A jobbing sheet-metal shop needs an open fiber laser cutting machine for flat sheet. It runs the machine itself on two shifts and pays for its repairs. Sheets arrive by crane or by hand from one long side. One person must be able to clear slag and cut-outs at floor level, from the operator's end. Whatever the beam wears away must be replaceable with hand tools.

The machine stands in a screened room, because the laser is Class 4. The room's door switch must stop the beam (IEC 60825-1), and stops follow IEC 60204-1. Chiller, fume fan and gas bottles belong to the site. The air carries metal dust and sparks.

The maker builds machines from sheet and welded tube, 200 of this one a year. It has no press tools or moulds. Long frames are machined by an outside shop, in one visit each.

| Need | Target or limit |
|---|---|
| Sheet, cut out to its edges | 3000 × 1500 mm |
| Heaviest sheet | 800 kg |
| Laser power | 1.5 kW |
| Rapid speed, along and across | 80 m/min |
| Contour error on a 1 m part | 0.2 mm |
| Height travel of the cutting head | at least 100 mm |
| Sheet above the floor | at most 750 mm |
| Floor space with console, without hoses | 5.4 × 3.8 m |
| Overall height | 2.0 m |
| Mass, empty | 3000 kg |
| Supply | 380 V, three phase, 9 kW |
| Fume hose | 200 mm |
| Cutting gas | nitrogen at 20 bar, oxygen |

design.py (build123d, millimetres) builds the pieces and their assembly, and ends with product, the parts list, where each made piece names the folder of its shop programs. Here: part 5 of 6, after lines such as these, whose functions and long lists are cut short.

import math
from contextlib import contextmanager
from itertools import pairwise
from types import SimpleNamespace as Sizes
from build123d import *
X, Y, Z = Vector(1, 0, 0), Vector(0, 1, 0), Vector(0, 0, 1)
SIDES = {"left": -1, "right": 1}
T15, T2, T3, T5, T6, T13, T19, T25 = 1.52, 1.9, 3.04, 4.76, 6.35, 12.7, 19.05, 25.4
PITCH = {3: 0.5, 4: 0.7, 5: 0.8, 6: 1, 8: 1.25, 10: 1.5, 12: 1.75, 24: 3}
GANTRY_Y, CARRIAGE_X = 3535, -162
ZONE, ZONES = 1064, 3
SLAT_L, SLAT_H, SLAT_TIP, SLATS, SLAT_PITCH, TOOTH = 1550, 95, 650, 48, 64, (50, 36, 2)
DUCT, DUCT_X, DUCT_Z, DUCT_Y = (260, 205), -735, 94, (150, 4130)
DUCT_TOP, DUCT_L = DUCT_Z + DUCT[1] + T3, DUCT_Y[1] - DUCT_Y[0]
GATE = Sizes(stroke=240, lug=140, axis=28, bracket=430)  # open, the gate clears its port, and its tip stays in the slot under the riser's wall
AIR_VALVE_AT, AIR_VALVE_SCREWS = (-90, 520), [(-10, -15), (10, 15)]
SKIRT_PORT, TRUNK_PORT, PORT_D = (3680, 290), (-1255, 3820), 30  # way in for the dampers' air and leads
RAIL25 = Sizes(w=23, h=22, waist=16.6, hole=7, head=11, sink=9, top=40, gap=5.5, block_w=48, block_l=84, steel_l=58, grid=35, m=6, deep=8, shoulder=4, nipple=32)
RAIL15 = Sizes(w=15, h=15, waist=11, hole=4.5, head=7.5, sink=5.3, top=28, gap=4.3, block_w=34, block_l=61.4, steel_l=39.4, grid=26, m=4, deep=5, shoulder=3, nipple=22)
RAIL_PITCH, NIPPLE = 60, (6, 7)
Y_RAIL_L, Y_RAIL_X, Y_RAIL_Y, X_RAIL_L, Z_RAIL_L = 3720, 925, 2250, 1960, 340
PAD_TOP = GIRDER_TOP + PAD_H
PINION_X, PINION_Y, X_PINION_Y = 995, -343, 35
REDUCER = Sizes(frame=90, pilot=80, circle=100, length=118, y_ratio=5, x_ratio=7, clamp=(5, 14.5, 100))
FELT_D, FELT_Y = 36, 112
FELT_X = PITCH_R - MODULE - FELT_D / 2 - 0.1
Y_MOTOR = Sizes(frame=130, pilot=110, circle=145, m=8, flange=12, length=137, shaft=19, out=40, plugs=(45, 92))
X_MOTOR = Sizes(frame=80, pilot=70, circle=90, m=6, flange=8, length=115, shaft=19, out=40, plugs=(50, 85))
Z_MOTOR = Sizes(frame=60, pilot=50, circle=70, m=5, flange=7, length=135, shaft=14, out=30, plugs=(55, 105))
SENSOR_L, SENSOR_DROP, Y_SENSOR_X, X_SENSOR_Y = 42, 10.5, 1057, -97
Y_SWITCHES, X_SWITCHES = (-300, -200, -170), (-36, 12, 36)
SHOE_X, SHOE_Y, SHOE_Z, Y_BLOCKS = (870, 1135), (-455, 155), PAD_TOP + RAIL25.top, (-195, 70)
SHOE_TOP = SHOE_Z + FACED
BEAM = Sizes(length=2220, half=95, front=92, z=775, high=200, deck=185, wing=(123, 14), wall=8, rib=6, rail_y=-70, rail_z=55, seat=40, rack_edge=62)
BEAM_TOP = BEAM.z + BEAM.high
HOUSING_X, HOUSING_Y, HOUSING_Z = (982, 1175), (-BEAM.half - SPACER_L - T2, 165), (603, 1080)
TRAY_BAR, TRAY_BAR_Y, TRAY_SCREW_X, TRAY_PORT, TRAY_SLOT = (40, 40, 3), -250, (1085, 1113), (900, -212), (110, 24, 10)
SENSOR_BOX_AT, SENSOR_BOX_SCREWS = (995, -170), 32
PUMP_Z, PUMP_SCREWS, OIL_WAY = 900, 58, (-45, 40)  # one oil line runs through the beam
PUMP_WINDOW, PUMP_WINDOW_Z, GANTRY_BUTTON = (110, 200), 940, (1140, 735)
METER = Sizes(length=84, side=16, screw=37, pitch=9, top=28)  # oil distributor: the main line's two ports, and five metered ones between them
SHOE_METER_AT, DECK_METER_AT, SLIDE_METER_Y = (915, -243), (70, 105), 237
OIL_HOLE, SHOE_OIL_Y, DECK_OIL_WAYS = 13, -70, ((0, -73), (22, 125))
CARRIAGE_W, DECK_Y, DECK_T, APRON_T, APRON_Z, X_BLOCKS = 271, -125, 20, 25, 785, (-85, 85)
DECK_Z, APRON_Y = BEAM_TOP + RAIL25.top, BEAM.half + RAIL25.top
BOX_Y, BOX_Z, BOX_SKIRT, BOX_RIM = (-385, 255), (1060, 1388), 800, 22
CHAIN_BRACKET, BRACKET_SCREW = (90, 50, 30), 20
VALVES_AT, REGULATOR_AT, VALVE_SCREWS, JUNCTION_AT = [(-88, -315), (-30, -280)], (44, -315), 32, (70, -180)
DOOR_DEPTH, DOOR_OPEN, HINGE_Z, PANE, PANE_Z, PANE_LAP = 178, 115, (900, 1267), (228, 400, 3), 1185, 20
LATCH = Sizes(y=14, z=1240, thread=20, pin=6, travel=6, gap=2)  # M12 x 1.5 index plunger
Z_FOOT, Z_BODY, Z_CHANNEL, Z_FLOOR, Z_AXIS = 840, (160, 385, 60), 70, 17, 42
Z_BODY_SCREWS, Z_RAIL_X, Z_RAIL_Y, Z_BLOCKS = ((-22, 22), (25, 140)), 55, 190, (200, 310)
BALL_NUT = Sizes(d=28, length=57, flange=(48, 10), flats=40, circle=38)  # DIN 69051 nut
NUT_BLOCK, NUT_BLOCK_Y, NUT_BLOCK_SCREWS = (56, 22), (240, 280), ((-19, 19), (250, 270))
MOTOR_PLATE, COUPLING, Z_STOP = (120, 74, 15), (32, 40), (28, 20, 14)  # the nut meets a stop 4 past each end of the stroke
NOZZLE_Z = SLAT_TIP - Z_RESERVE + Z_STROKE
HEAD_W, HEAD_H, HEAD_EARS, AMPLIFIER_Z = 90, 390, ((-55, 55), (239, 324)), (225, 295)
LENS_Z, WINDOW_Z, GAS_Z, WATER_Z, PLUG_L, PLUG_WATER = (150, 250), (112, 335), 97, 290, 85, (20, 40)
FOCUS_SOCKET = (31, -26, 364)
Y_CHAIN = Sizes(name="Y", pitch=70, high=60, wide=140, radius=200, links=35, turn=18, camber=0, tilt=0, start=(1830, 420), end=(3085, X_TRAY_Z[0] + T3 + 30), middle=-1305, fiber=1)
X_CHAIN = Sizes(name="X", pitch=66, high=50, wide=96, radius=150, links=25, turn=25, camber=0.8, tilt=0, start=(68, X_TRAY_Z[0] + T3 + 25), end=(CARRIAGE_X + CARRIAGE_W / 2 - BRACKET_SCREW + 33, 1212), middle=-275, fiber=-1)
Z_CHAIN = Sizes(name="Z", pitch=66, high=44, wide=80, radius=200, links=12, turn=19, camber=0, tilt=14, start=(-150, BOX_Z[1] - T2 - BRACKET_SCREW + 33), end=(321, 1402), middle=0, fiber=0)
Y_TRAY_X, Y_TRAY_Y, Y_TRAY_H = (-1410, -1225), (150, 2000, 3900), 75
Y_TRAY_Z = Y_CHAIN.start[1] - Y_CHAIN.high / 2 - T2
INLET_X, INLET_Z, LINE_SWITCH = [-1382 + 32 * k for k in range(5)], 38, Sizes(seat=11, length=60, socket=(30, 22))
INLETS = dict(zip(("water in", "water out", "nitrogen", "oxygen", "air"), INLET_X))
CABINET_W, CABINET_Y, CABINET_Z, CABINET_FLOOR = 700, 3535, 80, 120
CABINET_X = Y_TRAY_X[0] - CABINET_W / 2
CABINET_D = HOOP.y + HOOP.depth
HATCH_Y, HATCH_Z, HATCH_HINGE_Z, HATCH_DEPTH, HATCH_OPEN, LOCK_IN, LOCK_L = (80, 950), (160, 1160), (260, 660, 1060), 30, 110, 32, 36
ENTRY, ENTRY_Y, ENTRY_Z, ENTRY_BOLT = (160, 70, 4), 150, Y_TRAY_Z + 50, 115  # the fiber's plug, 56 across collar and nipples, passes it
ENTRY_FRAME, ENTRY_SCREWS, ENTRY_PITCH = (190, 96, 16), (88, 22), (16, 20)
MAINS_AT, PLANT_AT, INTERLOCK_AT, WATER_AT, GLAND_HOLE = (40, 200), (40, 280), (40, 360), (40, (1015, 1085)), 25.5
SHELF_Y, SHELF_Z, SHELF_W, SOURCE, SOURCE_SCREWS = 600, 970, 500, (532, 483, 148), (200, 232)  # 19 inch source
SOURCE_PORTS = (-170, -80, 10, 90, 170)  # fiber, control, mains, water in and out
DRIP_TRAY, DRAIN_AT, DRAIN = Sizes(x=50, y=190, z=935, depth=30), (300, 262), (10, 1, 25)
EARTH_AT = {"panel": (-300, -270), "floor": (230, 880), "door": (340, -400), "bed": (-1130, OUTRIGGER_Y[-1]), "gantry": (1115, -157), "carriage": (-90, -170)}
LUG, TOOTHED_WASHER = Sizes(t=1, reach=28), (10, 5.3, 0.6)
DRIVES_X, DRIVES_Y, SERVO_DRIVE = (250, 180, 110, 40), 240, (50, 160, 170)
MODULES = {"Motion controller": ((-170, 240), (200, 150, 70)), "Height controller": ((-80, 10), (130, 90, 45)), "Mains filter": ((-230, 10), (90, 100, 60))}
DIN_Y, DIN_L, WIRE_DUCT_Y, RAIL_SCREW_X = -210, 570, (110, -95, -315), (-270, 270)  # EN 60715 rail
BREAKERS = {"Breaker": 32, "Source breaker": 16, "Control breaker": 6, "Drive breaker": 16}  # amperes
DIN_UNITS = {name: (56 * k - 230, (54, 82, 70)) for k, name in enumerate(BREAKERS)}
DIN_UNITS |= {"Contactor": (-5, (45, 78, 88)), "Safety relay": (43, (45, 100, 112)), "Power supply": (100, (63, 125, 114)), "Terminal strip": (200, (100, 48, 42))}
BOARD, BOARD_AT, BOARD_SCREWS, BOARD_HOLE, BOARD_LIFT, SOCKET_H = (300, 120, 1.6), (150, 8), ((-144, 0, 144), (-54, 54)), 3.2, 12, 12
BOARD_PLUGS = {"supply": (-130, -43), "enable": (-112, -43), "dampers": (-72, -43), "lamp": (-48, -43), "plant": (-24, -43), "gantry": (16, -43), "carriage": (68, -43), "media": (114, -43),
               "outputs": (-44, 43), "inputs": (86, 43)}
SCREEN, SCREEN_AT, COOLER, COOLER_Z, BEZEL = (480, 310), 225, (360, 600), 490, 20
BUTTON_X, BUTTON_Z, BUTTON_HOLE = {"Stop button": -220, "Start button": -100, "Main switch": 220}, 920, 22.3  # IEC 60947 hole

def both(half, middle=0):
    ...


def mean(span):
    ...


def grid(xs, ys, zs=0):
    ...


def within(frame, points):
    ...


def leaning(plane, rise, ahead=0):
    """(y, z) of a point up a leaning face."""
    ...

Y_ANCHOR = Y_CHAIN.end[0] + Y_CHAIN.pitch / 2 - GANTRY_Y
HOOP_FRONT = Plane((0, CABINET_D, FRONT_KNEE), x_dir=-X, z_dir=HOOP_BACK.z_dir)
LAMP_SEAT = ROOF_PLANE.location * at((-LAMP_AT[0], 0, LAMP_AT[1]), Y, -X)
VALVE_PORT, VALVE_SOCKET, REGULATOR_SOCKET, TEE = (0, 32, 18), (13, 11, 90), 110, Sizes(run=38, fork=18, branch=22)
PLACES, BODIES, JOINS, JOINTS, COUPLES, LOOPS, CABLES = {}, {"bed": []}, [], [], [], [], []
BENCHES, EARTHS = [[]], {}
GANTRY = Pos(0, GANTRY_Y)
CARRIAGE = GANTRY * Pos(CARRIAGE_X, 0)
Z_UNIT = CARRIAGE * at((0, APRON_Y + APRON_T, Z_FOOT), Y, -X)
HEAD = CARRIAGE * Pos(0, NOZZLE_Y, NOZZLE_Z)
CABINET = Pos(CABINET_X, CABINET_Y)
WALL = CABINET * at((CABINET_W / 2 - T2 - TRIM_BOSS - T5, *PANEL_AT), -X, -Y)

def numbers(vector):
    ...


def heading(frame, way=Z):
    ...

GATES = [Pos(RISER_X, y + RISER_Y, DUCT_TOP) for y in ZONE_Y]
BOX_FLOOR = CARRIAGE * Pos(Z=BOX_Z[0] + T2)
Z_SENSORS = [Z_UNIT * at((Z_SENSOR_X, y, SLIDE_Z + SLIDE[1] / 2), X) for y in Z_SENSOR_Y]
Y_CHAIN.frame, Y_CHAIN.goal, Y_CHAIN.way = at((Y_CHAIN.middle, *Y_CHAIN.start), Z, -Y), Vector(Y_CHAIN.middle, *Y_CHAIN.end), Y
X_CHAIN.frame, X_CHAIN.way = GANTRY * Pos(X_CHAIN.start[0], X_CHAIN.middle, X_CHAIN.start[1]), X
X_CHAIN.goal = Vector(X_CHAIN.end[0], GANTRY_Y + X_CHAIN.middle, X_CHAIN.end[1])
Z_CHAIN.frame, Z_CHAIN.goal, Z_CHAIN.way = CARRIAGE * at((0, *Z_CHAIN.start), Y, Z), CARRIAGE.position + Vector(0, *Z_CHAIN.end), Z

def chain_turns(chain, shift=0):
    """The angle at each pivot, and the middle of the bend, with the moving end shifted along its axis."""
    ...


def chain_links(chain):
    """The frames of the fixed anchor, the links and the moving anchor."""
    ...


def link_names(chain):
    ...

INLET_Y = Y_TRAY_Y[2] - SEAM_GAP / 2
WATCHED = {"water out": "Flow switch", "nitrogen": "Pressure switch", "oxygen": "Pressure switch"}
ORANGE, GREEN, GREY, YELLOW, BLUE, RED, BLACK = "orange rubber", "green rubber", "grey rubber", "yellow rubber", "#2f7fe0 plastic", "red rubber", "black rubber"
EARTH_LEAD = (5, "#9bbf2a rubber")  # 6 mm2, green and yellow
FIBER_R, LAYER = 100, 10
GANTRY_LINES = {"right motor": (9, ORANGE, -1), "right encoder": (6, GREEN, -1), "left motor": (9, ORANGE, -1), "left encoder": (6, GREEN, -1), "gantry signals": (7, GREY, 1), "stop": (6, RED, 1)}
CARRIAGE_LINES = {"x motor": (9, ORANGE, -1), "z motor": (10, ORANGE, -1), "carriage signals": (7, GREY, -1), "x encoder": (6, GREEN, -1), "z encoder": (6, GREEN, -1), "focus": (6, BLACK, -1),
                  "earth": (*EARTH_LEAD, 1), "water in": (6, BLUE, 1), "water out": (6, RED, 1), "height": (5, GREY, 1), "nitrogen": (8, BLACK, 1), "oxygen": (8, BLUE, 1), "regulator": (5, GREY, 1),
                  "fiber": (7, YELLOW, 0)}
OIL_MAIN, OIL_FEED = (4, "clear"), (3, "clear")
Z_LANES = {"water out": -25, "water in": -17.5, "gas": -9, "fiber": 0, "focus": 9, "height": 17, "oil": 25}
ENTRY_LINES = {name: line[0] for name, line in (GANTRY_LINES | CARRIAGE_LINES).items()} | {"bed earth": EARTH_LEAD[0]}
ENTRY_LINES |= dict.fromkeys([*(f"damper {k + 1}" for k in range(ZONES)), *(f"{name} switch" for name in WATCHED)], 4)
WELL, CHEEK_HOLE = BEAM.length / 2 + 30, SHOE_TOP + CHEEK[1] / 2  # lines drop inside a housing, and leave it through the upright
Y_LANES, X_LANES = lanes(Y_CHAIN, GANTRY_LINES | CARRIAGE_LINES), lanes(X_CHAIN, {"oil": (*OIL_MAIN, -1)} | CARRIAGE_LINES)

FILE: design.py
def entry_place(name):
    """A line's insert, from the middle of the entry frame."""
    column, row = divmod(list(ENTRY_LINES).index(name), 3)
    return ENTRY_PITCH[0] * (column - (len(ENTRY_LINES) - 1) // 3 / 2), ENTRY_PITCH[1] * (row - 1)


def route(body, corners, frame=Location(), r=30):
    """Points and headings along straight runs, with each corner rounded."""
    points = [Vector(p) for p in within(frame, corners)]
    marks = []
    for k, (a, b) in enumerate(pairwise(points)):
        way, length, first, last = (b - a).normalized(), (b - a).length, k == 0, k == len(points) - 2
        back = min(r, length / max(2 - first - last, 1))
        stops = dict.fromkeys(round(s, 3) for s in (0 if first else back, length if last else length - back))
        marks += [[body, numbers(a + way * s), numbers(way)] for s in stops]
    return marks


def through_chain(chain, lane, layer=0):
    frames = chain_links(chain)
    return [[body, numbers((frame * Pos(chain.pitch / 2, lane, layer)).position), numbers(heading(frame, X))] for frame, body in zip(frames, chain.bodies)]


def cable(d, finish, *stretches):
    CABLES.append({"d": d, "finish": finish, "through": [mark for stretch in stretches for mark in stretch]})


def plug(unit, row, offset=0):
    """A plug in front of a unit on the switch panel; a number names a servo drive."""
    (x, y), (_, h, depth) = MODULES[unit] if unit in MODULES else ((DRIVES_X[unit], DRIVES_Y), SERVO_DRIVE)
    return x + offset, y + 0.3 * h * row, depth + 10


def terminal(unit, row, offset=0):
    x, (_, h, depth) = DIN_UNITS[unit]
    return x + offset, DIN_Y + 0.39 * h * row, depth - 14


def board_plug(name):
    return BOARD_AT[0] + BOARD_PLUGS[name][0], BOARD_AT[1] + BOARD_PLUGS[name][1], BOARD_LIFT + BOARD[2] + SOCKET_H


def in_cabinet(point):
    return within(CABINET.inverse() * WALL, [point])[0]


def to_lug(name):
    return within(EARTHS[name], grid((LUG.reach + 20, LUG.reach), 0, 3.2))


def out_of_cabinet(name, source, lane):
    """From a plug on the switch panel, through the line's insert in the entry frame, to its lane in the trunk."""
    (x, y, z), (along, up), riser = in_cabinet(source), entry_place(name), 100 - 10 * list(ENTRY_LINES).index(name)
    return within(CABINET, [(x, y, z), (riser, y, z), (riser, ENTRY_Y + along, z), (riser, ENTRY_Y + along, ENTRY_Z + up), (lane - CABINET_X, ENTRY_Y + along, ENTRY_Z + up)])


def out_of_housing(side, y, z):
    return [(side * x, v, CHEEK_HOLE + z) for x, v in ((WELL, y), (WELL, -78), (940, -78), (940, -170))]


def over_z_chain(name, end):
    x = Z_LANES[name]
    return through_chain(Z_CHAIN, x) + route("slide", [(x, -4, 566), *end], HEAD, 24)

def wire_machine():
    level, tray, floor = Y_TRAY_Z + INLET_Z, Y_CHAIN.end[1], BOX_Z[0] + T2
    sources = {"right motor": plug(0, -1), "right encoder": plug(0, 0), "left motor": plug(1, -1), "left encoder": plug(1, 0), "x motor": plug(2, -1), "x encoder": plug(2, 0),
               "z motor": plug(3, -1), "z encoder": plug(3, 0), "gantry signals": board_plug("gantry"), "carriage signals": board_plug("carriage"), "stop": terminal("Safety relay", 1, -15),
               "height": plug("Height controller", 0), "focus": plug("Motion controller", 0, -25), "regulator": plug("Motion controller", 0, 25), "earth": terminal("Terminal strip", 1, 42)}
    inlet_y = INLET_Y - 18
    at_head = {"water in": [(Z_LANES["water in"], 22, 520), (-65, 22, 490), (-65, 0, HEAD_H + PLUG_WATER[1]), (-30, 0, HEAD_H + PLUG_WATER[1])],
               "water out": [(Z_LANES["water out"], -18, 520), (-95, -18, 490), (-95, -18, WATER_Z), (-HEAD_W / 2 - 18, -18, WATER_Z)],
               "height": [(Z_LANES["height"], 0, 530), (HEAD_W / 2 + 13, 12, 460), (HEAD_W / 2 + 13, 12, AMPLIFIER_Z[1] + 2)],
               "focus": [(Z_LANES["focus"], -4, 530), (*FOCUS_SOCKET[:2], 460), FOCUS_SOCKET]}
    for k, (name, (d, finish, deck)) in enumerate((GANTRY_LINES | CARRIAGE_LINES).items()):
        lane, layer = Y_CHAIN.middle + Y_LANES[name], deck * LAYER
        low, high, top = Y_CHAIN.start[1] - layer, tray + layer, X_CHAIN.end[1] - layer
        if name == "fiber":
            (along, up), x, z = entry_place(name), SOURCE_PORTS[0], SHELF_Z + SOURCE[2] / 2
            entry = (ENTRY_Y + along, ENTRY_Z + up)
            start = within(CABINET, [(x, SHELF_Y - SOURCE[0] / 2 - 8, z), (x, entry[0], z), (x, *entry), (lane - CABINET_X, *entry)])
            y, riser, tie = X_CHAIN.middle + X_LANES[name], Z_CHAIN.start[1] - Z_CHAIN.pitch / 2, CARRIAGE_W / 2 - BRACKET_SCREW
            # In its own lane it takes the outside of each bend
            cable(d, finish, route("bed", [*start, (lane, Y_TRAY_Y[1] + 100, low - LAYER)], r=150), through_chain(Y_CHAIN, Y_LANES[name], -LAYER)[:-1],
                  route("gantry", [(lane, Y_ANCHOR, tray + LAYER), (lane, y + 60, tray + LAYER), (-900, y + 60, tray + 2 * LAYER), (-500, y, tray + 2 * LAYER), (-100, y, X_CHAIN.start[1] - LAYER)], GANTRY, FIBER_R),
                  through_chain(X_CHAIN, X_LANES[name], -LAYER)[:-1],
                  route("carriage", [(tie, y, top), (tie - 85, y, top), (0, Z_CHAIN.start[0], riser - 85), (0, Z_CHAIN.start[0], riser)], CARRIAGE, 85), through_chain(Z_CHAIN, Z_LANES[name])[1:],
                  route("slide", [(0, 0, HEAD_H + PLUG_L + 30), (0, 0, HEAD_H + PLUG_L)], HEAD))
            continue
        if name in INLETS:
            y = INLET_Y - LINE_SWITCH.seat - LINE_SWITCH.length if name in WATCHED else inlet_y
            start = [(INLETS[name], y, level), (INLETS[name], y - 30, level), (lane, y - 130, low)]
        else:
            start = [*out_of_cabinet(name, sources[name], lane), (lane, CABINET_Y - 100, low)]
        start = route("bed", [*start, (lane, Y_TRAY_Y[1] + 100, low)]) + through_chain(Y_CHAIN, Y_LANES[name], -layer)
        mouth = (lane, Y_CHAIN.end[0] + Y_CHAIN.pitch - GANTRY_Y, high)
        if name in GANTRY_LINES:
            y = TRAY_PORT[1] + (18, 10, 4, -4, -4, 4)[k]
            if name == "gantry signals":
                x, down = -TRAY_PORT[0] - 40, SHOE_TOP + 110
                end = [(x, y, high), (x, y, down + 40), (-SENSOR_BOX_AT[0] + 18, SENSOR_BOX_AT[1] - 7, down - 30), (-SENSOR_BOX_AT[0] + 18, SENSOR_BOX_AT[1] - 7, SHOE_TOP + 30)]
            elif name == "stop":
                x, z, back = -TRAY_PORT[0] - 40, GANTRY_BUTTON[1], HOUSING_Y[1] - T2 - 45
                end = [(x, y, high), (x, y, CHEEK_HOLE), *out_of_housing(-1, 70, 0)[-2::-1], (-WELL, 70, z - 8), (-WELL, back, z - 8)]
                # Both channels run on through the beam to the right button
                half = [(WELL, back, z + 8), (WELL, OIL_WAY[0] + 6, z + 8), (WELL, OIL_WAY[0] + 6, BEAM.z + OIL_WAY[1])]
                cable(d, finish, route("gantry", [*((-u, v, w) for u, v, w in half), *half[::-1]], GANTRY, 20))
            else:
                x, z = SIDES[name.split()[0]] * (PINION_X - Y_MOTOR.frame / 2 - 15), SHOE_Z + REDUCER.length + Y_MOTOR.plugs[k % 2]
                drop = TRAY_PORT[1] + (4, -4)[k % 2]
                end = [(x - 200, y, high), (x - 100, drop, tray), (x, drop, tray), (x, drop, z), (x, PINION_Y + 20, z)]
            cable(d, finish, start, route("gantry", [mouth, (lane, y, high), *end], GANTRY))
            continue
        y = X_CHAIN.middle + X_LANES[name]
        on_x = [(-200, y, high), (-60, y, X_CHAIN.start[1] + layer)]
        if name == "earth":  # to the gantry's lug, and on from there to the carriage's
            x, port = -TRAY_PORT[0] - 28, TRAY_PORT[1]
            down = [*within(GANTRY, [(x, port, high), (x, port, SHOE_TOP + 170), (LUG.reach + 20 - EARTH_AT["gantry"][0], EARTH_AT["gantry"][1], SHOE_TOP + 90)]), *to_lug("gantry")]
            cable(d, finish, start, route("gantry", [*within(GANTRY, [mouth, (lane, port, high)]), *down], r=20))
            start = route("gantry", [*down[::-1], *within(GANTRY, [(-400, port, high), *on_x])], r=20)
        else:
            start += route("gantry", [mouth, (lane, y, high), *on_x], GANTRY, 50)
        start += through_chain(X_CHAIN, X_LANES[name], layer)
        mouth, rest = (80, y, top), []
        if name.endswith(("motor", "encoder")):
            motor, base, middle = (X_MOTOR, DECK_Z + REDUCER.length, X_PINION_Y) if name[0] == "x" else (Z_MOTOR, Z_FOOT + Z_BODY[1] + MOTOR_PLATE[2], APRON_Y + APRON_T + Z_AXIS)
            x, z, aisle = -motor.frame / 2 - 15, base + motor.plugs[name.endswith("encoder")], {"x motor": -62, "x encoder": -72, "z motor": -88, "z encoder": -100}[name]
            end = [(aisle, y, top), (aisle, middle - 190, top), (x, middle - 70, z), (x, middle - 20, z)]
        elif name == "carriage signals":
            x, box_y = JUNCTION_AT[0] - 18, JUNCTION_AT[1] - 7
            end = [(20, y, top), (20, box_y, top - 30), (x, box_y, floor + 70), (x, box_y, floor + 30)]
        elif name in ("nitrogen", "oxygen"):
            (x, valve_y), port, z = (REGULATOR_AT, 36, floor + 22) if name == "oxygen" else (VALVES_AT[0], VALVE_PORT[1], floor + VALVE_PORT[2])
            end = [(x, y, top), (x, valve_y + 70, top - 20), (x, valve_y + 70, z), (x, valve_y + port, z)]
        elif name == "regulator":
            end = [(*REGULATOR_AT, top), (*REGULATOR_AT, floor + REGULATOR_SOCKET)]
        elif name == "earth":
            end = [(0, y, top), (-70, -218, top - 40), *within(CARRIAGE.inverse(), to_lug("carriage"))]
        else:
            x = Z_LANES[name]
            end, rest = [(x, y, top), (x, Z_CHAIN.start[0], top), (x, Z_CHAIN.start[0], top + 90)], over_z_chain(name, at_head[name])
        cable(d, finish, start, route("carriage", [mouth, *end], CARRIAGE), rest)
    # The water cools the fiber's plug first, and then the head
    z = HEAD_H + PLUG_WATER[0]
    cable(6, BLUE, route("slide", [(-30, 0, z), (-60, 0, z), (-95, 18, z - 30), (-95, 18, WATER_Z), (-HEAD_W / 2 - 18, 18, WATER_Z)], HEAD, 20))
    # Cutting gas: oxygen through the regulator and then its valve, whose check keeps the nitrogen's 20 bar off the regulator; both gases meet in the tee
    (nx, ny), (ox, oy), (rx, ry) = *VALVES_AT, REGULATOR_AT
    tee = oy + VALVE_PORT[1]
    cable(6, BLUE, route("carriage", [(ox, oy - 32, 18), (ox, ry - 56, 18), (rx, ry - 56, 22), (rx, ry - 36, 22)], BOX_FLOOR, 20))
    cable(6, BLUE, route("carriage", [(nx, ny - 32, 18), (nx, ny - 56, 18), (nx, ny - 56, 110), (ox, ny - 56, 175), (ox, tee + TEE.fork, 175), (ox, tee + TEE.fork, 18 + TEE.branch)], BOX_FLOOR, 24))
    x = Z_LANES["gas"]
    cable(8, BLUE, route("carriage", [(ox, tee + TEE.run, 18), (ox, Z_CHAIN.start[0] - 14, 18), (x, Z_CHAIN.start[0], 180), (x, Z_CHAIN.start[0], 240)], BOX_FLOOR, 40),
          over_z_chain("gas", [(x, -8, 520), (-108, 0, 470), (-108, 0, GAS_Z), (-64, 0, GAS_Z)]))
    # The valves' coils, the height sensor, and the switches of all three axes
    jx, jy = JUNCTION_AT
    for valve, socket in zip(VALVES_AT, ((jx - 18, jy + 7), (jx - 6, jy - 7))):
        x, y, z = Vector(valve) + VALVE_SOCKET
        cable(4, GREY, route("carriage", [(*socket, 30), (*socket, z + 30), (x, y, z + 30), (x, y, z)], BOX_FLOOR, 20))
    cable(3, "#d9b38c plastic", route("slide", [(HEAD_W / 2 + 13, 12, AMPLIFIER_Z[0] - 2), (HEAD_W / 2 + 13, 12, 150), (HEAD_W / 2 + 13, 0, 70), (30, 0, 70)], HEAD, 20))
    tip = SENSOR_L - SENSOR_DROP
    for x, y, socket in zip(X_SWITCHES, Y_SWITCHES, (-18, -6, 6)):
        cable(3, BLACK, route("carriage", [(x, X_SENSOR_Y, DECK_Z + tip), (x, X_SENSOR_Y, floor + 60), (jx + socket + 12, jy + 7, floor + 60), (jx + socket + 12, jy + 7, floor + 30)], CARRIAGE, 15))
        box = (socket - SENSOR_BOX_AT[0], SENSOR_BOX_AT[1] - 7)
        cable(3, BLACK, route("gantry", [(-Y_SENSOR_X, y, SHOE_Z + tip), (-Y_SENSOR_X, y, SHOE_TOP + 60), (*box, SHOE_TOP + 60), (*box, SHOE_TOP + 30)], GANTRY, 15))
    for n, sensor in enumerate(Z_SENSORS):
        x, y, z = (CARRIAGE.inverse() * sensor * Pos(Z=SENSOR_L)).position
        box, high = (jx + 6 + 12 * n, jy - 7), floor + 70 + 5 * n
        cable(3, BLACK, route("carriage", [(x, y, z), (x - 11, y, z), (x - 11, y - 40, z), (x - 11, y - 40, high), (x - 11, -120, high), (*box, high), (*box, floor + 30)], CARRIAGE, 11))
    across = [(TRAY_PORT[0] + 40, TRAY_PORT[1], SHOE_TOP + 150), (TRAY_PORT[0] + 40, TRAY_PORT[1], tray + 12), (40 - TRAY_PORT[0], TRAY_PORT[1], tray + 12), (40 - TRAY_PORT[0], TRAY_PORT[1], SHOE_TOP + 90)]
    home = (Y_SENSOR_X, Y_SWITCHES[2])
    pump = [(-WELL, 30, PUMP_Z - 55), *out_of_housing(-1, 30, 12)]
    for n, lead in enumerate(([(*home, SHOE_Z + tip), (*home, SHOE_TOP + 70), *across], pump)):
        box = (6 + 12 * n - SENSOR_BOX_AT[0], SENSOR_BOX_AT[1] + 7)
        cable(3 + n, BLACK, route("gantry", [*lead, (*box, SHOE_TOP + 70), (*box, SHOE_TOP + 30)], GANTRY, 20))
    # The switches that watch the head's water and both gases
    for name in WATCHED:
        x, y, z = INLETS[name], INLET_Y - LINE_SWITCH.seat - LINE_SWITCH.socket[0], level + LINE_SWITCH.socket[1]
        cable(4, GREY, route("bed", [*out_of_cabinet(f"{name} switch", board_plug("media"), x), (x, y - 45, z + 20), (x, y, z + 20), (x, y, z)], r=15))
    # Dampers: air and a lead to each valve, and two tubes from each valve to its cylinder
    drop, aisle = TRUNK_PORT, (DUCT_X - DUCT[0] / 2 + 15, DUCT_TOP + 25)
    under = [(*drop, level), (*drop, SKIRT_PORT[1]), (drop[0], *SKIRT_PORT), (aisle[0] - 45, *SKIRT_PORT), (aisle[0], SKIRT_PORT[0] - 40, aisle[1])]
    taps, coils = ([tuple((gate * Pos(*AIR_VALVE_AT) * Pos(*port)).position) for gate in GATES[::-1]] for port in ((-16, 0, 9), (-12, 62, 35)))
    cable(8, BLUE, route("bed", [(INLETS["air"], inlet_y, level), *under, (aisle[0], *taps[-1][1:]), taps[-1]]))
    for (x, y, z), (_, next_y, _) in pairwise(taps):  # the push-in tees are left off
        cable(8, BLUE, route("bed", [(x, y, z), (x - 28, y, z), (x - 28, next_y + 9, z), (x, next_y + 9, z)], r=26))
    for k, (aside, coil) in enumerate(zip((-3, 0, 3), coils)):
        lead = out_of_cabinet(f"damper {ZONES - k}", board_plug("dampers"), Y_TRAY_X[0] + 60)
        cable(4, GREY, route("bed", [*lead, *within(Pos(aside, aside, aside), under), (aisle[0] + aside, *coil[1:]), coil]))
    lead = out_of_cabinet("bed earth", terminal("Terminal strip", 1, 25), Y_TRAY_X[0] + 60)
    cable(*EARTH_LEAD, route("bed", [*lead, *within(Pos(5, -5, 5), [*under[:3], (EARTH_AT["bed"][0], *SKIRT_PORT)]), *to_lug("bed")], r=20))
    for gate in GATES:
        vx, vy = AIR_VALVE_AT
        for port, y in ((-6, GATE.bracket + 9), (6, GATE.bracket + GATE.stroke + 55)):
            cable(6, BLUE, route("bed", [(vx + 16, vy + port, 9), (vx + 50, vy + port, 9), (-45, y, GATE.axis), (-15, y, GATE.axis)], gate, 20))


def pipe_oil():
    """Two main lines feed four distributors, which meter a shot to each of the twelve guide blocks, the ball nut and the three felt wheels."""
    left, right, deck, slide = PLACES["Oil distributor"]

    def port(meter, k, frame, rise=22):
        return within(frame.inverse() * meter, grid(METER.pitch * k, 0, (METER.top, METER.top + rise)))

    def nipple(rail, middle, towards):
        return middle + math.copysign(rail.block_l / 2 + NIPPLE[1], towards - middle)

    tank, way = PUMP_Z - 55, (OIL_WAY[0], BEAM.z + OIL_WAY[1])
    cable(*OIL_MAIN, route("gantry", [(-WELL, 15, tank), *out_of_housing(-1, 15, -10), *port(left, 3, GANTRY, 44)[::-1]], GANTRY, 15))
    cable(*OIL_MAIN, route("gantry", [(-WELL, -35, tank), (-WELL, *way), (WELL, *way), *out_of_housing(1, OIL_WAY[0], -10), *port(right, 3, GANTRY, 44)[::-1]], GANTRY, 15))
    for side, meter in zip(SIDES.values(), (left, right)):
        wheel, x, z = (side * (PINION_X + FELT_X), PINION_Y + FELT_Y), side * Y_RAIL_X, PAD_TOP + RAIL25.nipple
        cable(*OIL_FEED, route("gantry", [*port(meter, 2, GANTRY), (*wheel, SHOE_TOP + 50), (*wheel, SHOE_Z + 14)], GANTRY, 12))
        for k, y in enumerate(Y_BLOCKS):
            drop = SHOE_OIL_Y + 4 * k - 2
            cable(*OIL_FEED, route("gantry", [*port(meter, k, GANTRY), (x, drop, SHOE_TOP + 50), (x, drop, z), (x, nipple(RAIL25, y, drop), z)], GANTRY, 9))
    x, y, low, top = 20 - TRAY_PORT[0], X_CHAIN.middle + X_LANES["oil"], X_CHAIN.start[1] - LAYER, X_CHAIN.end[1] + LAYER
    inlet = port(deck, 3, CARRIAGE, 60)
    cable(*OIL_MAIN, route("gantry", [*port(left, -3, GANTRY), (x, TRAY_PORT[1], SHOE_TOP + 120), (x, TRAY_PORT[1], low), (-300, TRAY_PORT[1], low), (-160, y, low), (-60, y, low)], GANTRY, 14),
          through_chain(X_CHAIN, X_LANES["oil"], -LAYER), route("carriage", [(80, y, top), (35, y, top), (35, -190, top), (inlet[0][0], -60, top), *inlet[::-1]], CARRIAGE, 20))
    over, wheel = DECK_Z + DECK_T + 50, (-FELT_Y, X_PINION_Y + FELT_X)
    cable(*OIL_FEED, route("carriage", [*port(deck, 0, CARRIAGE), (DECK_METER_AT[0], -30, over), (wheel[0], -30, over), (*wheel, over), (*wheel, DECK_Z + 14)], CARRIAGE, 12))
    rails = ((BEAM.rail_y, BEAM_TOP + RAIL25.nipple), (BEAM.half + RAIL25.nipple, BEAM.z + BEAM.rail_z))
    for (hole_x, _), (y, z), ports in zip(DECK_OIL_WAYS, rails, ((1, 2), (-2, -1))):
        for k, x, drop in zip(ports, X_BLOCKS, both(2, hole_x)):
            first = port(deck, k, CARRIAGE)
            cable(*OIL_FEED, route("carriage", [*first, (first[0][0], y, over), (drop, y, over), (drop, y, z), (nipple(RAIL25, x, drop), y, z)], CARRIAGE, 9))
    x, outlet, inlet = Z_LANES["oil"], port(deck, -3, CARRIAGE, 35), port(slide, 3, HEAD, 16)
    cable(*OIL_MAIN, route("carriage", [*outlet, (75, 95, over + 30), (75, -100, over + 30), (x, Z_CHAIN.start[0], top - 30), (x, Z_CHAIN.start[0], top + 70)], CARRIAGE, 15),
          over_z_chain("oil", [(x, -4, 530), (inlet[1][0], -40, 480), (*inlet[1][:2], 420), *inlet[::-1]]))
    # Behind the slide the lines run in between the blocks, and round the nut block to the far rail
    z, middle, aisle, below = Z_BODY[2] + RAIL15.nipple, mean(Z_BLOCKS), NUT_BLOCK[0] / 2 + 4, NUT_BLOCK_Y[0] - 14
    for k, (x, y) in zip((-2, 2, -1, 0), ((x, y) for x in both(Z_RAIL_X) for y in Z_BLOCKS)):
        first, lane = port(slide, k, Z_UNIT, 12), middle + 4 * k
        round_nut = [(-aisle, lane, z), (-aisle, below + 4 * k, z), (aisle, below + 4 * k, z), (aisle, lane, z)] if x > 0 else []
        cable(*OIL_FEED, route("slide", [*first, (first[1][0], lane, z - 8), (-Z_BODY[0] / 2, lane, z), *round_nut, (x, lane, z), (x, nipple(RAIL15, y, middle), z)], Z_UNIT, 9))
    first, lane, flange = port(slide, 1, Z_UNIT, 12), middle + 4, NUT_BLOCK_Y[1] + BALL_NUT.flange[1] / 2
    cable(*OIL_FEED, route("slide", [*first, (first[1][0], lane, z - 8), (-Z_BODY[0] / 2, lane, z), (-aisle, lane, z), (-aisle, flange, Z_AXIS), (-BALL_NUT.flange[0] / 2, flange, Z_AXIS)], Z_UNIT, 9))


def wire_cabinet():
    half = CABINET_W / 2
    jumpers = [(12, BLACK, terminal("Breaker", -1), plug("Mains filter", 1)), *((10, BLACK, plug("Mains filter", -1), terminal(name, 1)) for name in list(BREAKERS)[1:]),
               (10, BLACK, terminal("Drive breaker", -1), terminal("Contactor", 1)), (7, BLACK, terminal("Control breaker", -1), terminal("Terminal strip", 1, -42)),
               (6, BLACK, terminal("Terminal strip", -1, -42), terminal("Power supply", -1)),
               *((4, BLUE, terminal("Power supply", 1, 13), plug(k, 1, 7)) for k in range(len(DRIVES_X))),
               *((5, RED, terminal("Safety relay", -1, 15), plug(k, 0, 7)) for k in range(len(DRIVES_X))), (4, RED, terminal("Safety relay", -1, 15), plug(3, 1, -7)),
               (4, RED, terminal("Safety relay", -1, -15), plug("Motion controller", -1, 25)), (4, RED, terminal("Contactor", 1, 15), terminal("Safety relay", 1, 15)),
               *((7, BLACK, terminal("Contactor", -1, 10 * k - 15), plug(k, 1)) for k in range(len(DRIVES_X))),
               *((5, "purple rubber", plug(a, 0), plug(b, 0)) for a, b in pairwise(("Motion controller", 3, 2, 1, 0))),
               (4, BLUE, terminal("Power supply", 1, -20), terminal("Safety relay", 1)), (4, BLUE, terminal("Power supply", 1, 20), board_plug("supply")),
               (4, BLUE, terminal("Power supply", 1, 6), plug("Motion controller", -1)), (4, BLUE, terminal("Power supply", 1, -6), plug("Height controller", -1)),
               (4, RED, terminal("Safety relay", -1), terminal("Contactor", -1)), (4, RED, terminal("Safety relay", -1), board_plug("enable")),
               (5, GREY, plug("Motion controller", -1), plug("Height controller", 1)), (6, GREY, plug("Motion controller", -1), board_plug("outputs")), (6, GREY, plug("Motion controller", -1), board_plug("inputs")),
               (*EARTH_LEAD, terminal("Terminal strip", -1, 42), (EARTH_AT["panel"][0] + LUG.reach - 3, EARTH_AT["panel"][1], 6))]
    for k, (d, finish, a, b) in enumerate(jumpers):
        high = max(a[2], b[2], 115) + 3 * d + 8 + k
        cable(d, finish, route("bed", [a, (*a[:2], high), (*b[:2], high), b], WALL, 3 * d + 4))
    behind, source_y, source_z = CABINET_D - T2 - 45, SHELF_Y - SOURCE[0] / 2 - 8, SHELF_Z + SOURCE[2] / 2
    buttons = {name: [(-x, behind, BUTTON_Z), (-x, behind - 110, BUTTON_Z)] for name, x in BUTTON_X.items()}
    lamp, screen = tuple((LAMP_SEAT * Pos(Z=-14)).position), (0, *leaning(HOOP_FRONT, SCREEN_AT, -45))
    for k, (d, finish, lead, end) in enumerate((
            (12, BLACK, buttons["Main switch"], terminal("Breaker", 1)), (5, RED, buttons["Stop button"], terminal("Safety relay", 1, -6)), (4, GREY, buttons["Start button"], terminal("Safety relay", 1, 6)),
            (7, GREY, [(-half - 60, *PLANT_AT), (100 - half, *PLANT_AT)], board_plug("plant")),
            (5, GREY, [lamp, (lamp[0], lamp[1] + 6, lamp[2] - 50), (lamp[0], 980, 1200), (lamp[0], 980, 860)], board_plug("lamp")),
            (7, GREY, [screen, (0, 930, screen[2] - 40), (0, 930, 900)], plug("Motion controller", 1)), (7, BLACK, [(0, CABINET_D - 160, 240), (0, 960, 240)], terminal("Terminal strip", -1, -25)),
            (6, GREY, [(SOURCE_PORTS[1], source_y, source_z), (SOURCE_PORTS[1], 270, source_z), (SOURCE_PORTS[1], 270, 900)], plug("Motion controller", 1)),
            (4, RED, [(SOURCE_PORTS[1] + 7, source_y, source_z), (SOURCE_PORTS[1] + 7, 270, source_z), (SOURCE_PORTS[1] + 7, 270, 300)], terminal("Safety relay", -1, 6)),
            (12, BLACK, [(SOURCE_PORTS[2], source_y, source_z), (SOURCE_PORTS[2], 270, source_z), (SOURCE_PORTS[2], 270, 260)], terminal("Source breaker", -1)),
            (7, RED, [(-half - 60, *INTERLOCK_AT), (100 - half, *INTERLOCK_AT)], terminal("Safety relay", 1, -10)))):
        x, y, z = in_cabinet(end)
        cable(d, finish, route("bed", [*lead, (90 - 4 * k, y, z), (x, y, z)], CABINET, 45))
    switch = -BUTTON_X["Main switch"]
    cable(15, BLACK, route("bed", [(-half - 60, *MAINS_AT), (switch, *MAINS_AT), (switch, behind + 16, MAINS_AT[1]), (switch, behind + 16, BUTTON_Z - 34)], CABINET, 60))
    # Earth: the supply's core to the terminal strip, from there to the shell, and a slack loop to the door
    for offset, far in ((25, within(CABINET, [(80 - half, *MAINS_AT), (12 - half, *MAINS_AT)])), (42, to_lug("floor"))):
        x, y, z = in_cabinet(terminal("Terminal strip", -1, offset))
        cable(*EARTH_LEAD, route("bed", [*within(CABINET, [(x, y, z), (120, y, z)]), *far]))
    cable(*EARTH_LEAD, route("bed", [*to_lug("floor")[::-1], *within(CABINET, [(-250, 830, 330), (-285, HATCH_Y[1] - 35, 330), (-285, HATCH_Y[1] - 35, 220)])], r=20), route("cabinet door", to_lug("door")))
    # The chiller's hoses run unbroken to the source; what drips there drains out under the cabinet
    for x, z in zip(SOURCE_PORTS[3:], WATER_AT[1]):
        cable(12, BLUE, route("bed", [(x, source_y, source_z), (x, source_y - 100, source_z), (x, WATER_AT[0], z), (-half - 60, WATER_AT[0], z)], CABINET, 50))
    cable(12, "clear", route("bed", grid(*DRAIN_AT, (DRIP_TRAY.z - DRAIN[2], CABINET_Z - 20)), CABINET))




def rolled(chain, shift):
    """Where the pivots of a chain stand; those in the middle of the bend find their own angles."""
    (rest, _), (turns, middle) = chain_turns(chain), chain_turns(chain, shift)
    return {name: round(turn - was, 2) for k, (name, turn, was) in enumerate(zip(link_names(chain), turns, rest)) if abs(k + 0.5 - middle) > 2}


def cutting_show():
    down = SLAT_TIP + 3 + 1 - NOZZLE_Z  # 1 over a sheet of 3
    show = [{"move": {"door latch": LATCH.travel}, "seconds": 0.1}, {"move": {"head door": DOOR_OPEN, f"damper {ZONES}": GATE.stroke, f"damper {ZONES - 1}": GATE.stroke}, "seconds": 0.7},
            {"move": {"door latch": 0, "z": down, **rolled(Z_CHAIN, down)}, "seconds": 0.5}, {"light": True, "seconds": 0.2}]
    x = y = 0
    for across, along, count in ((1, -1, 4), (0, -1, 4), (-1, -1, 4), (-1, 1, 3), (0, 1, 6), (1, 1, 3)):
        for _ in range(count):
            x, y = x + across * 2 * X_CHAIN.pitch, y + along * 2 * Y_CHAIN.pitch
            show.append({"move": {"x": x, "y": y, **rolled(X_CHAIN, x), **rolled(Y_CHAIN, y)}, "seconds": 0.18, "steady": True})
    return show + [{"light": False, "seconds": 0.1}, {"move": {"z": 0, **rolled(Z_CHAIN, 0)}, "seconds": 0.5}]


# The list of pieces

STEEL, SHEET, ALUMINIUM = "mild steel S235", "steel DC01", "aluminium 6061-T6"
MADE = {
    (STEEL, "#27498c paint"): ("Girder", "Sill", "Bed post", "Cross member", "Bed end plate", "Foot plate", "Rail pad", "Rack pad", "Skirt arm", "Skirt hook", "Outrigger", "Table pad", "Track hanger",
                               "Bellows bracket", "Drawer track", "Track flare", "Drawer stop", "Table side", "Table end", "Table tie", "Table lug", "Comb fork", "Comb lug", "Gantry shoe", "Upright cheek", "Upright web", "Beam seat",
                               "Hopper slope", "Hopper grille", "Intake hood", "Hopper hatch", "Hopper end", "Duct trough", "Duct lid", "Duct end", "Duct flange", "Duct hanger", "Fume riser", "Gate guide", "Cylinder bracket"),
    (STEEL, "#77737c steel"): ("Slat", "Slat comb", "Heat shield"),
    (STEEL, "#7d7572 paint"): ("Cover plate",),
    (STEEL, "blackened steel"): ("Buffer post", "Striker", "Push block", "Pinion washer", "Guard post"),
    (STEEL, "zinc steel"): ("Limit dog", "X limit dog", "Drawer link", "Damper gate", "Beam end plate", "Left beam end plate", "Z foot plate", "Z sensor strip", "Chain mast", "Mounting panel"),
    (STEEL, "#d6d8d4 paint"): ("Spigot flange", "Fume spigot", "Spigot rim"),
    (STEEL, "#55555e paint"): ("Tray stand", "Tray bar", "X chain tray", "Y chain tray", "Cable trunk", "Scrap drawer"),
    (STEEL, "#ecece8 paint"): ("Shelf bearer", "Hinge post", "Drain stub"),
    (STEEL, "#c93636 paint"): ("Trim line", "Short boss"),
    (STEEL, "#3b3839 paint"): ("Long boss",),
    (SHEET, "#ecece8 paint"): ("Rear cap", "Front cap", "Cap lid", "Right rear skirt", "Right front skirt", "Left rear skirt", "Left front skirt", "Skirt rib", "Beam housing", "Housing lid",
                               "Left box side", "Right box side", "Box rim", "Box floor", "Box roof", "Chain bracket", "Door keeper", "Head door", "Right cabinet side", "Left cabinet side", "Cabinet back",
                               "Cabinet roof", "Cabinet floor", "Console front", "Cabinet door", "Source shelf", "Door frame", "Drip tray", "Pump housing", "Duct hatch"),
    (SHEET, "#c93636 paint"): ("Left trim", "Right trim", "Trim fillet", "Trim tail", "Trim tip", "Console hoop", "Rear hoop rim", "Front hoop rim"),
    (SHEET, "#3b3839 paint"): ("Rear plinth", "Front plinth", "Console back"),
    (SHEET, "#55555e paint"): ("Motor guard",),
    (ALUMINIUM, "#2f62b5 paint"): ("Beam",),
    (ALUMINIUM, "black anodised aluminium"): ("Carriage deck", "Carriage apron", "Carriage gusset"),
    (ALUMINIUM, "anodised aluminium"): ("Drive plate", "Z body", "Z motor plate", "Nut block", "Z slide"),
    ("stainless steel 304", "stainless steel"): ("Bow handle",),
    ("acrylic", "#17181a plastic"): ("Door pane",),
    ("FR4", "green plastic"): ("Relay board",),
}


def threads(points, d, depth, up=Z, pitch=None, male=False):
    return [{"male": male, "d": d, "pitch": pitch or PITCH[d], "from": numbers(p), "to": numbers(Vector(p) - up * depth)} for p in points]


def stud(d, start, end, pitch=None):
    return threads([(0, 0, start)], d, start - end, pitch=pitch, male=True)


def bought(name, material, finish, grams, tapped_holes=None):
    return {"bought": name, "material": material, "finish": finish, "grams": grams, **({"threads": tapped_holes} if tapped_holes else {})}
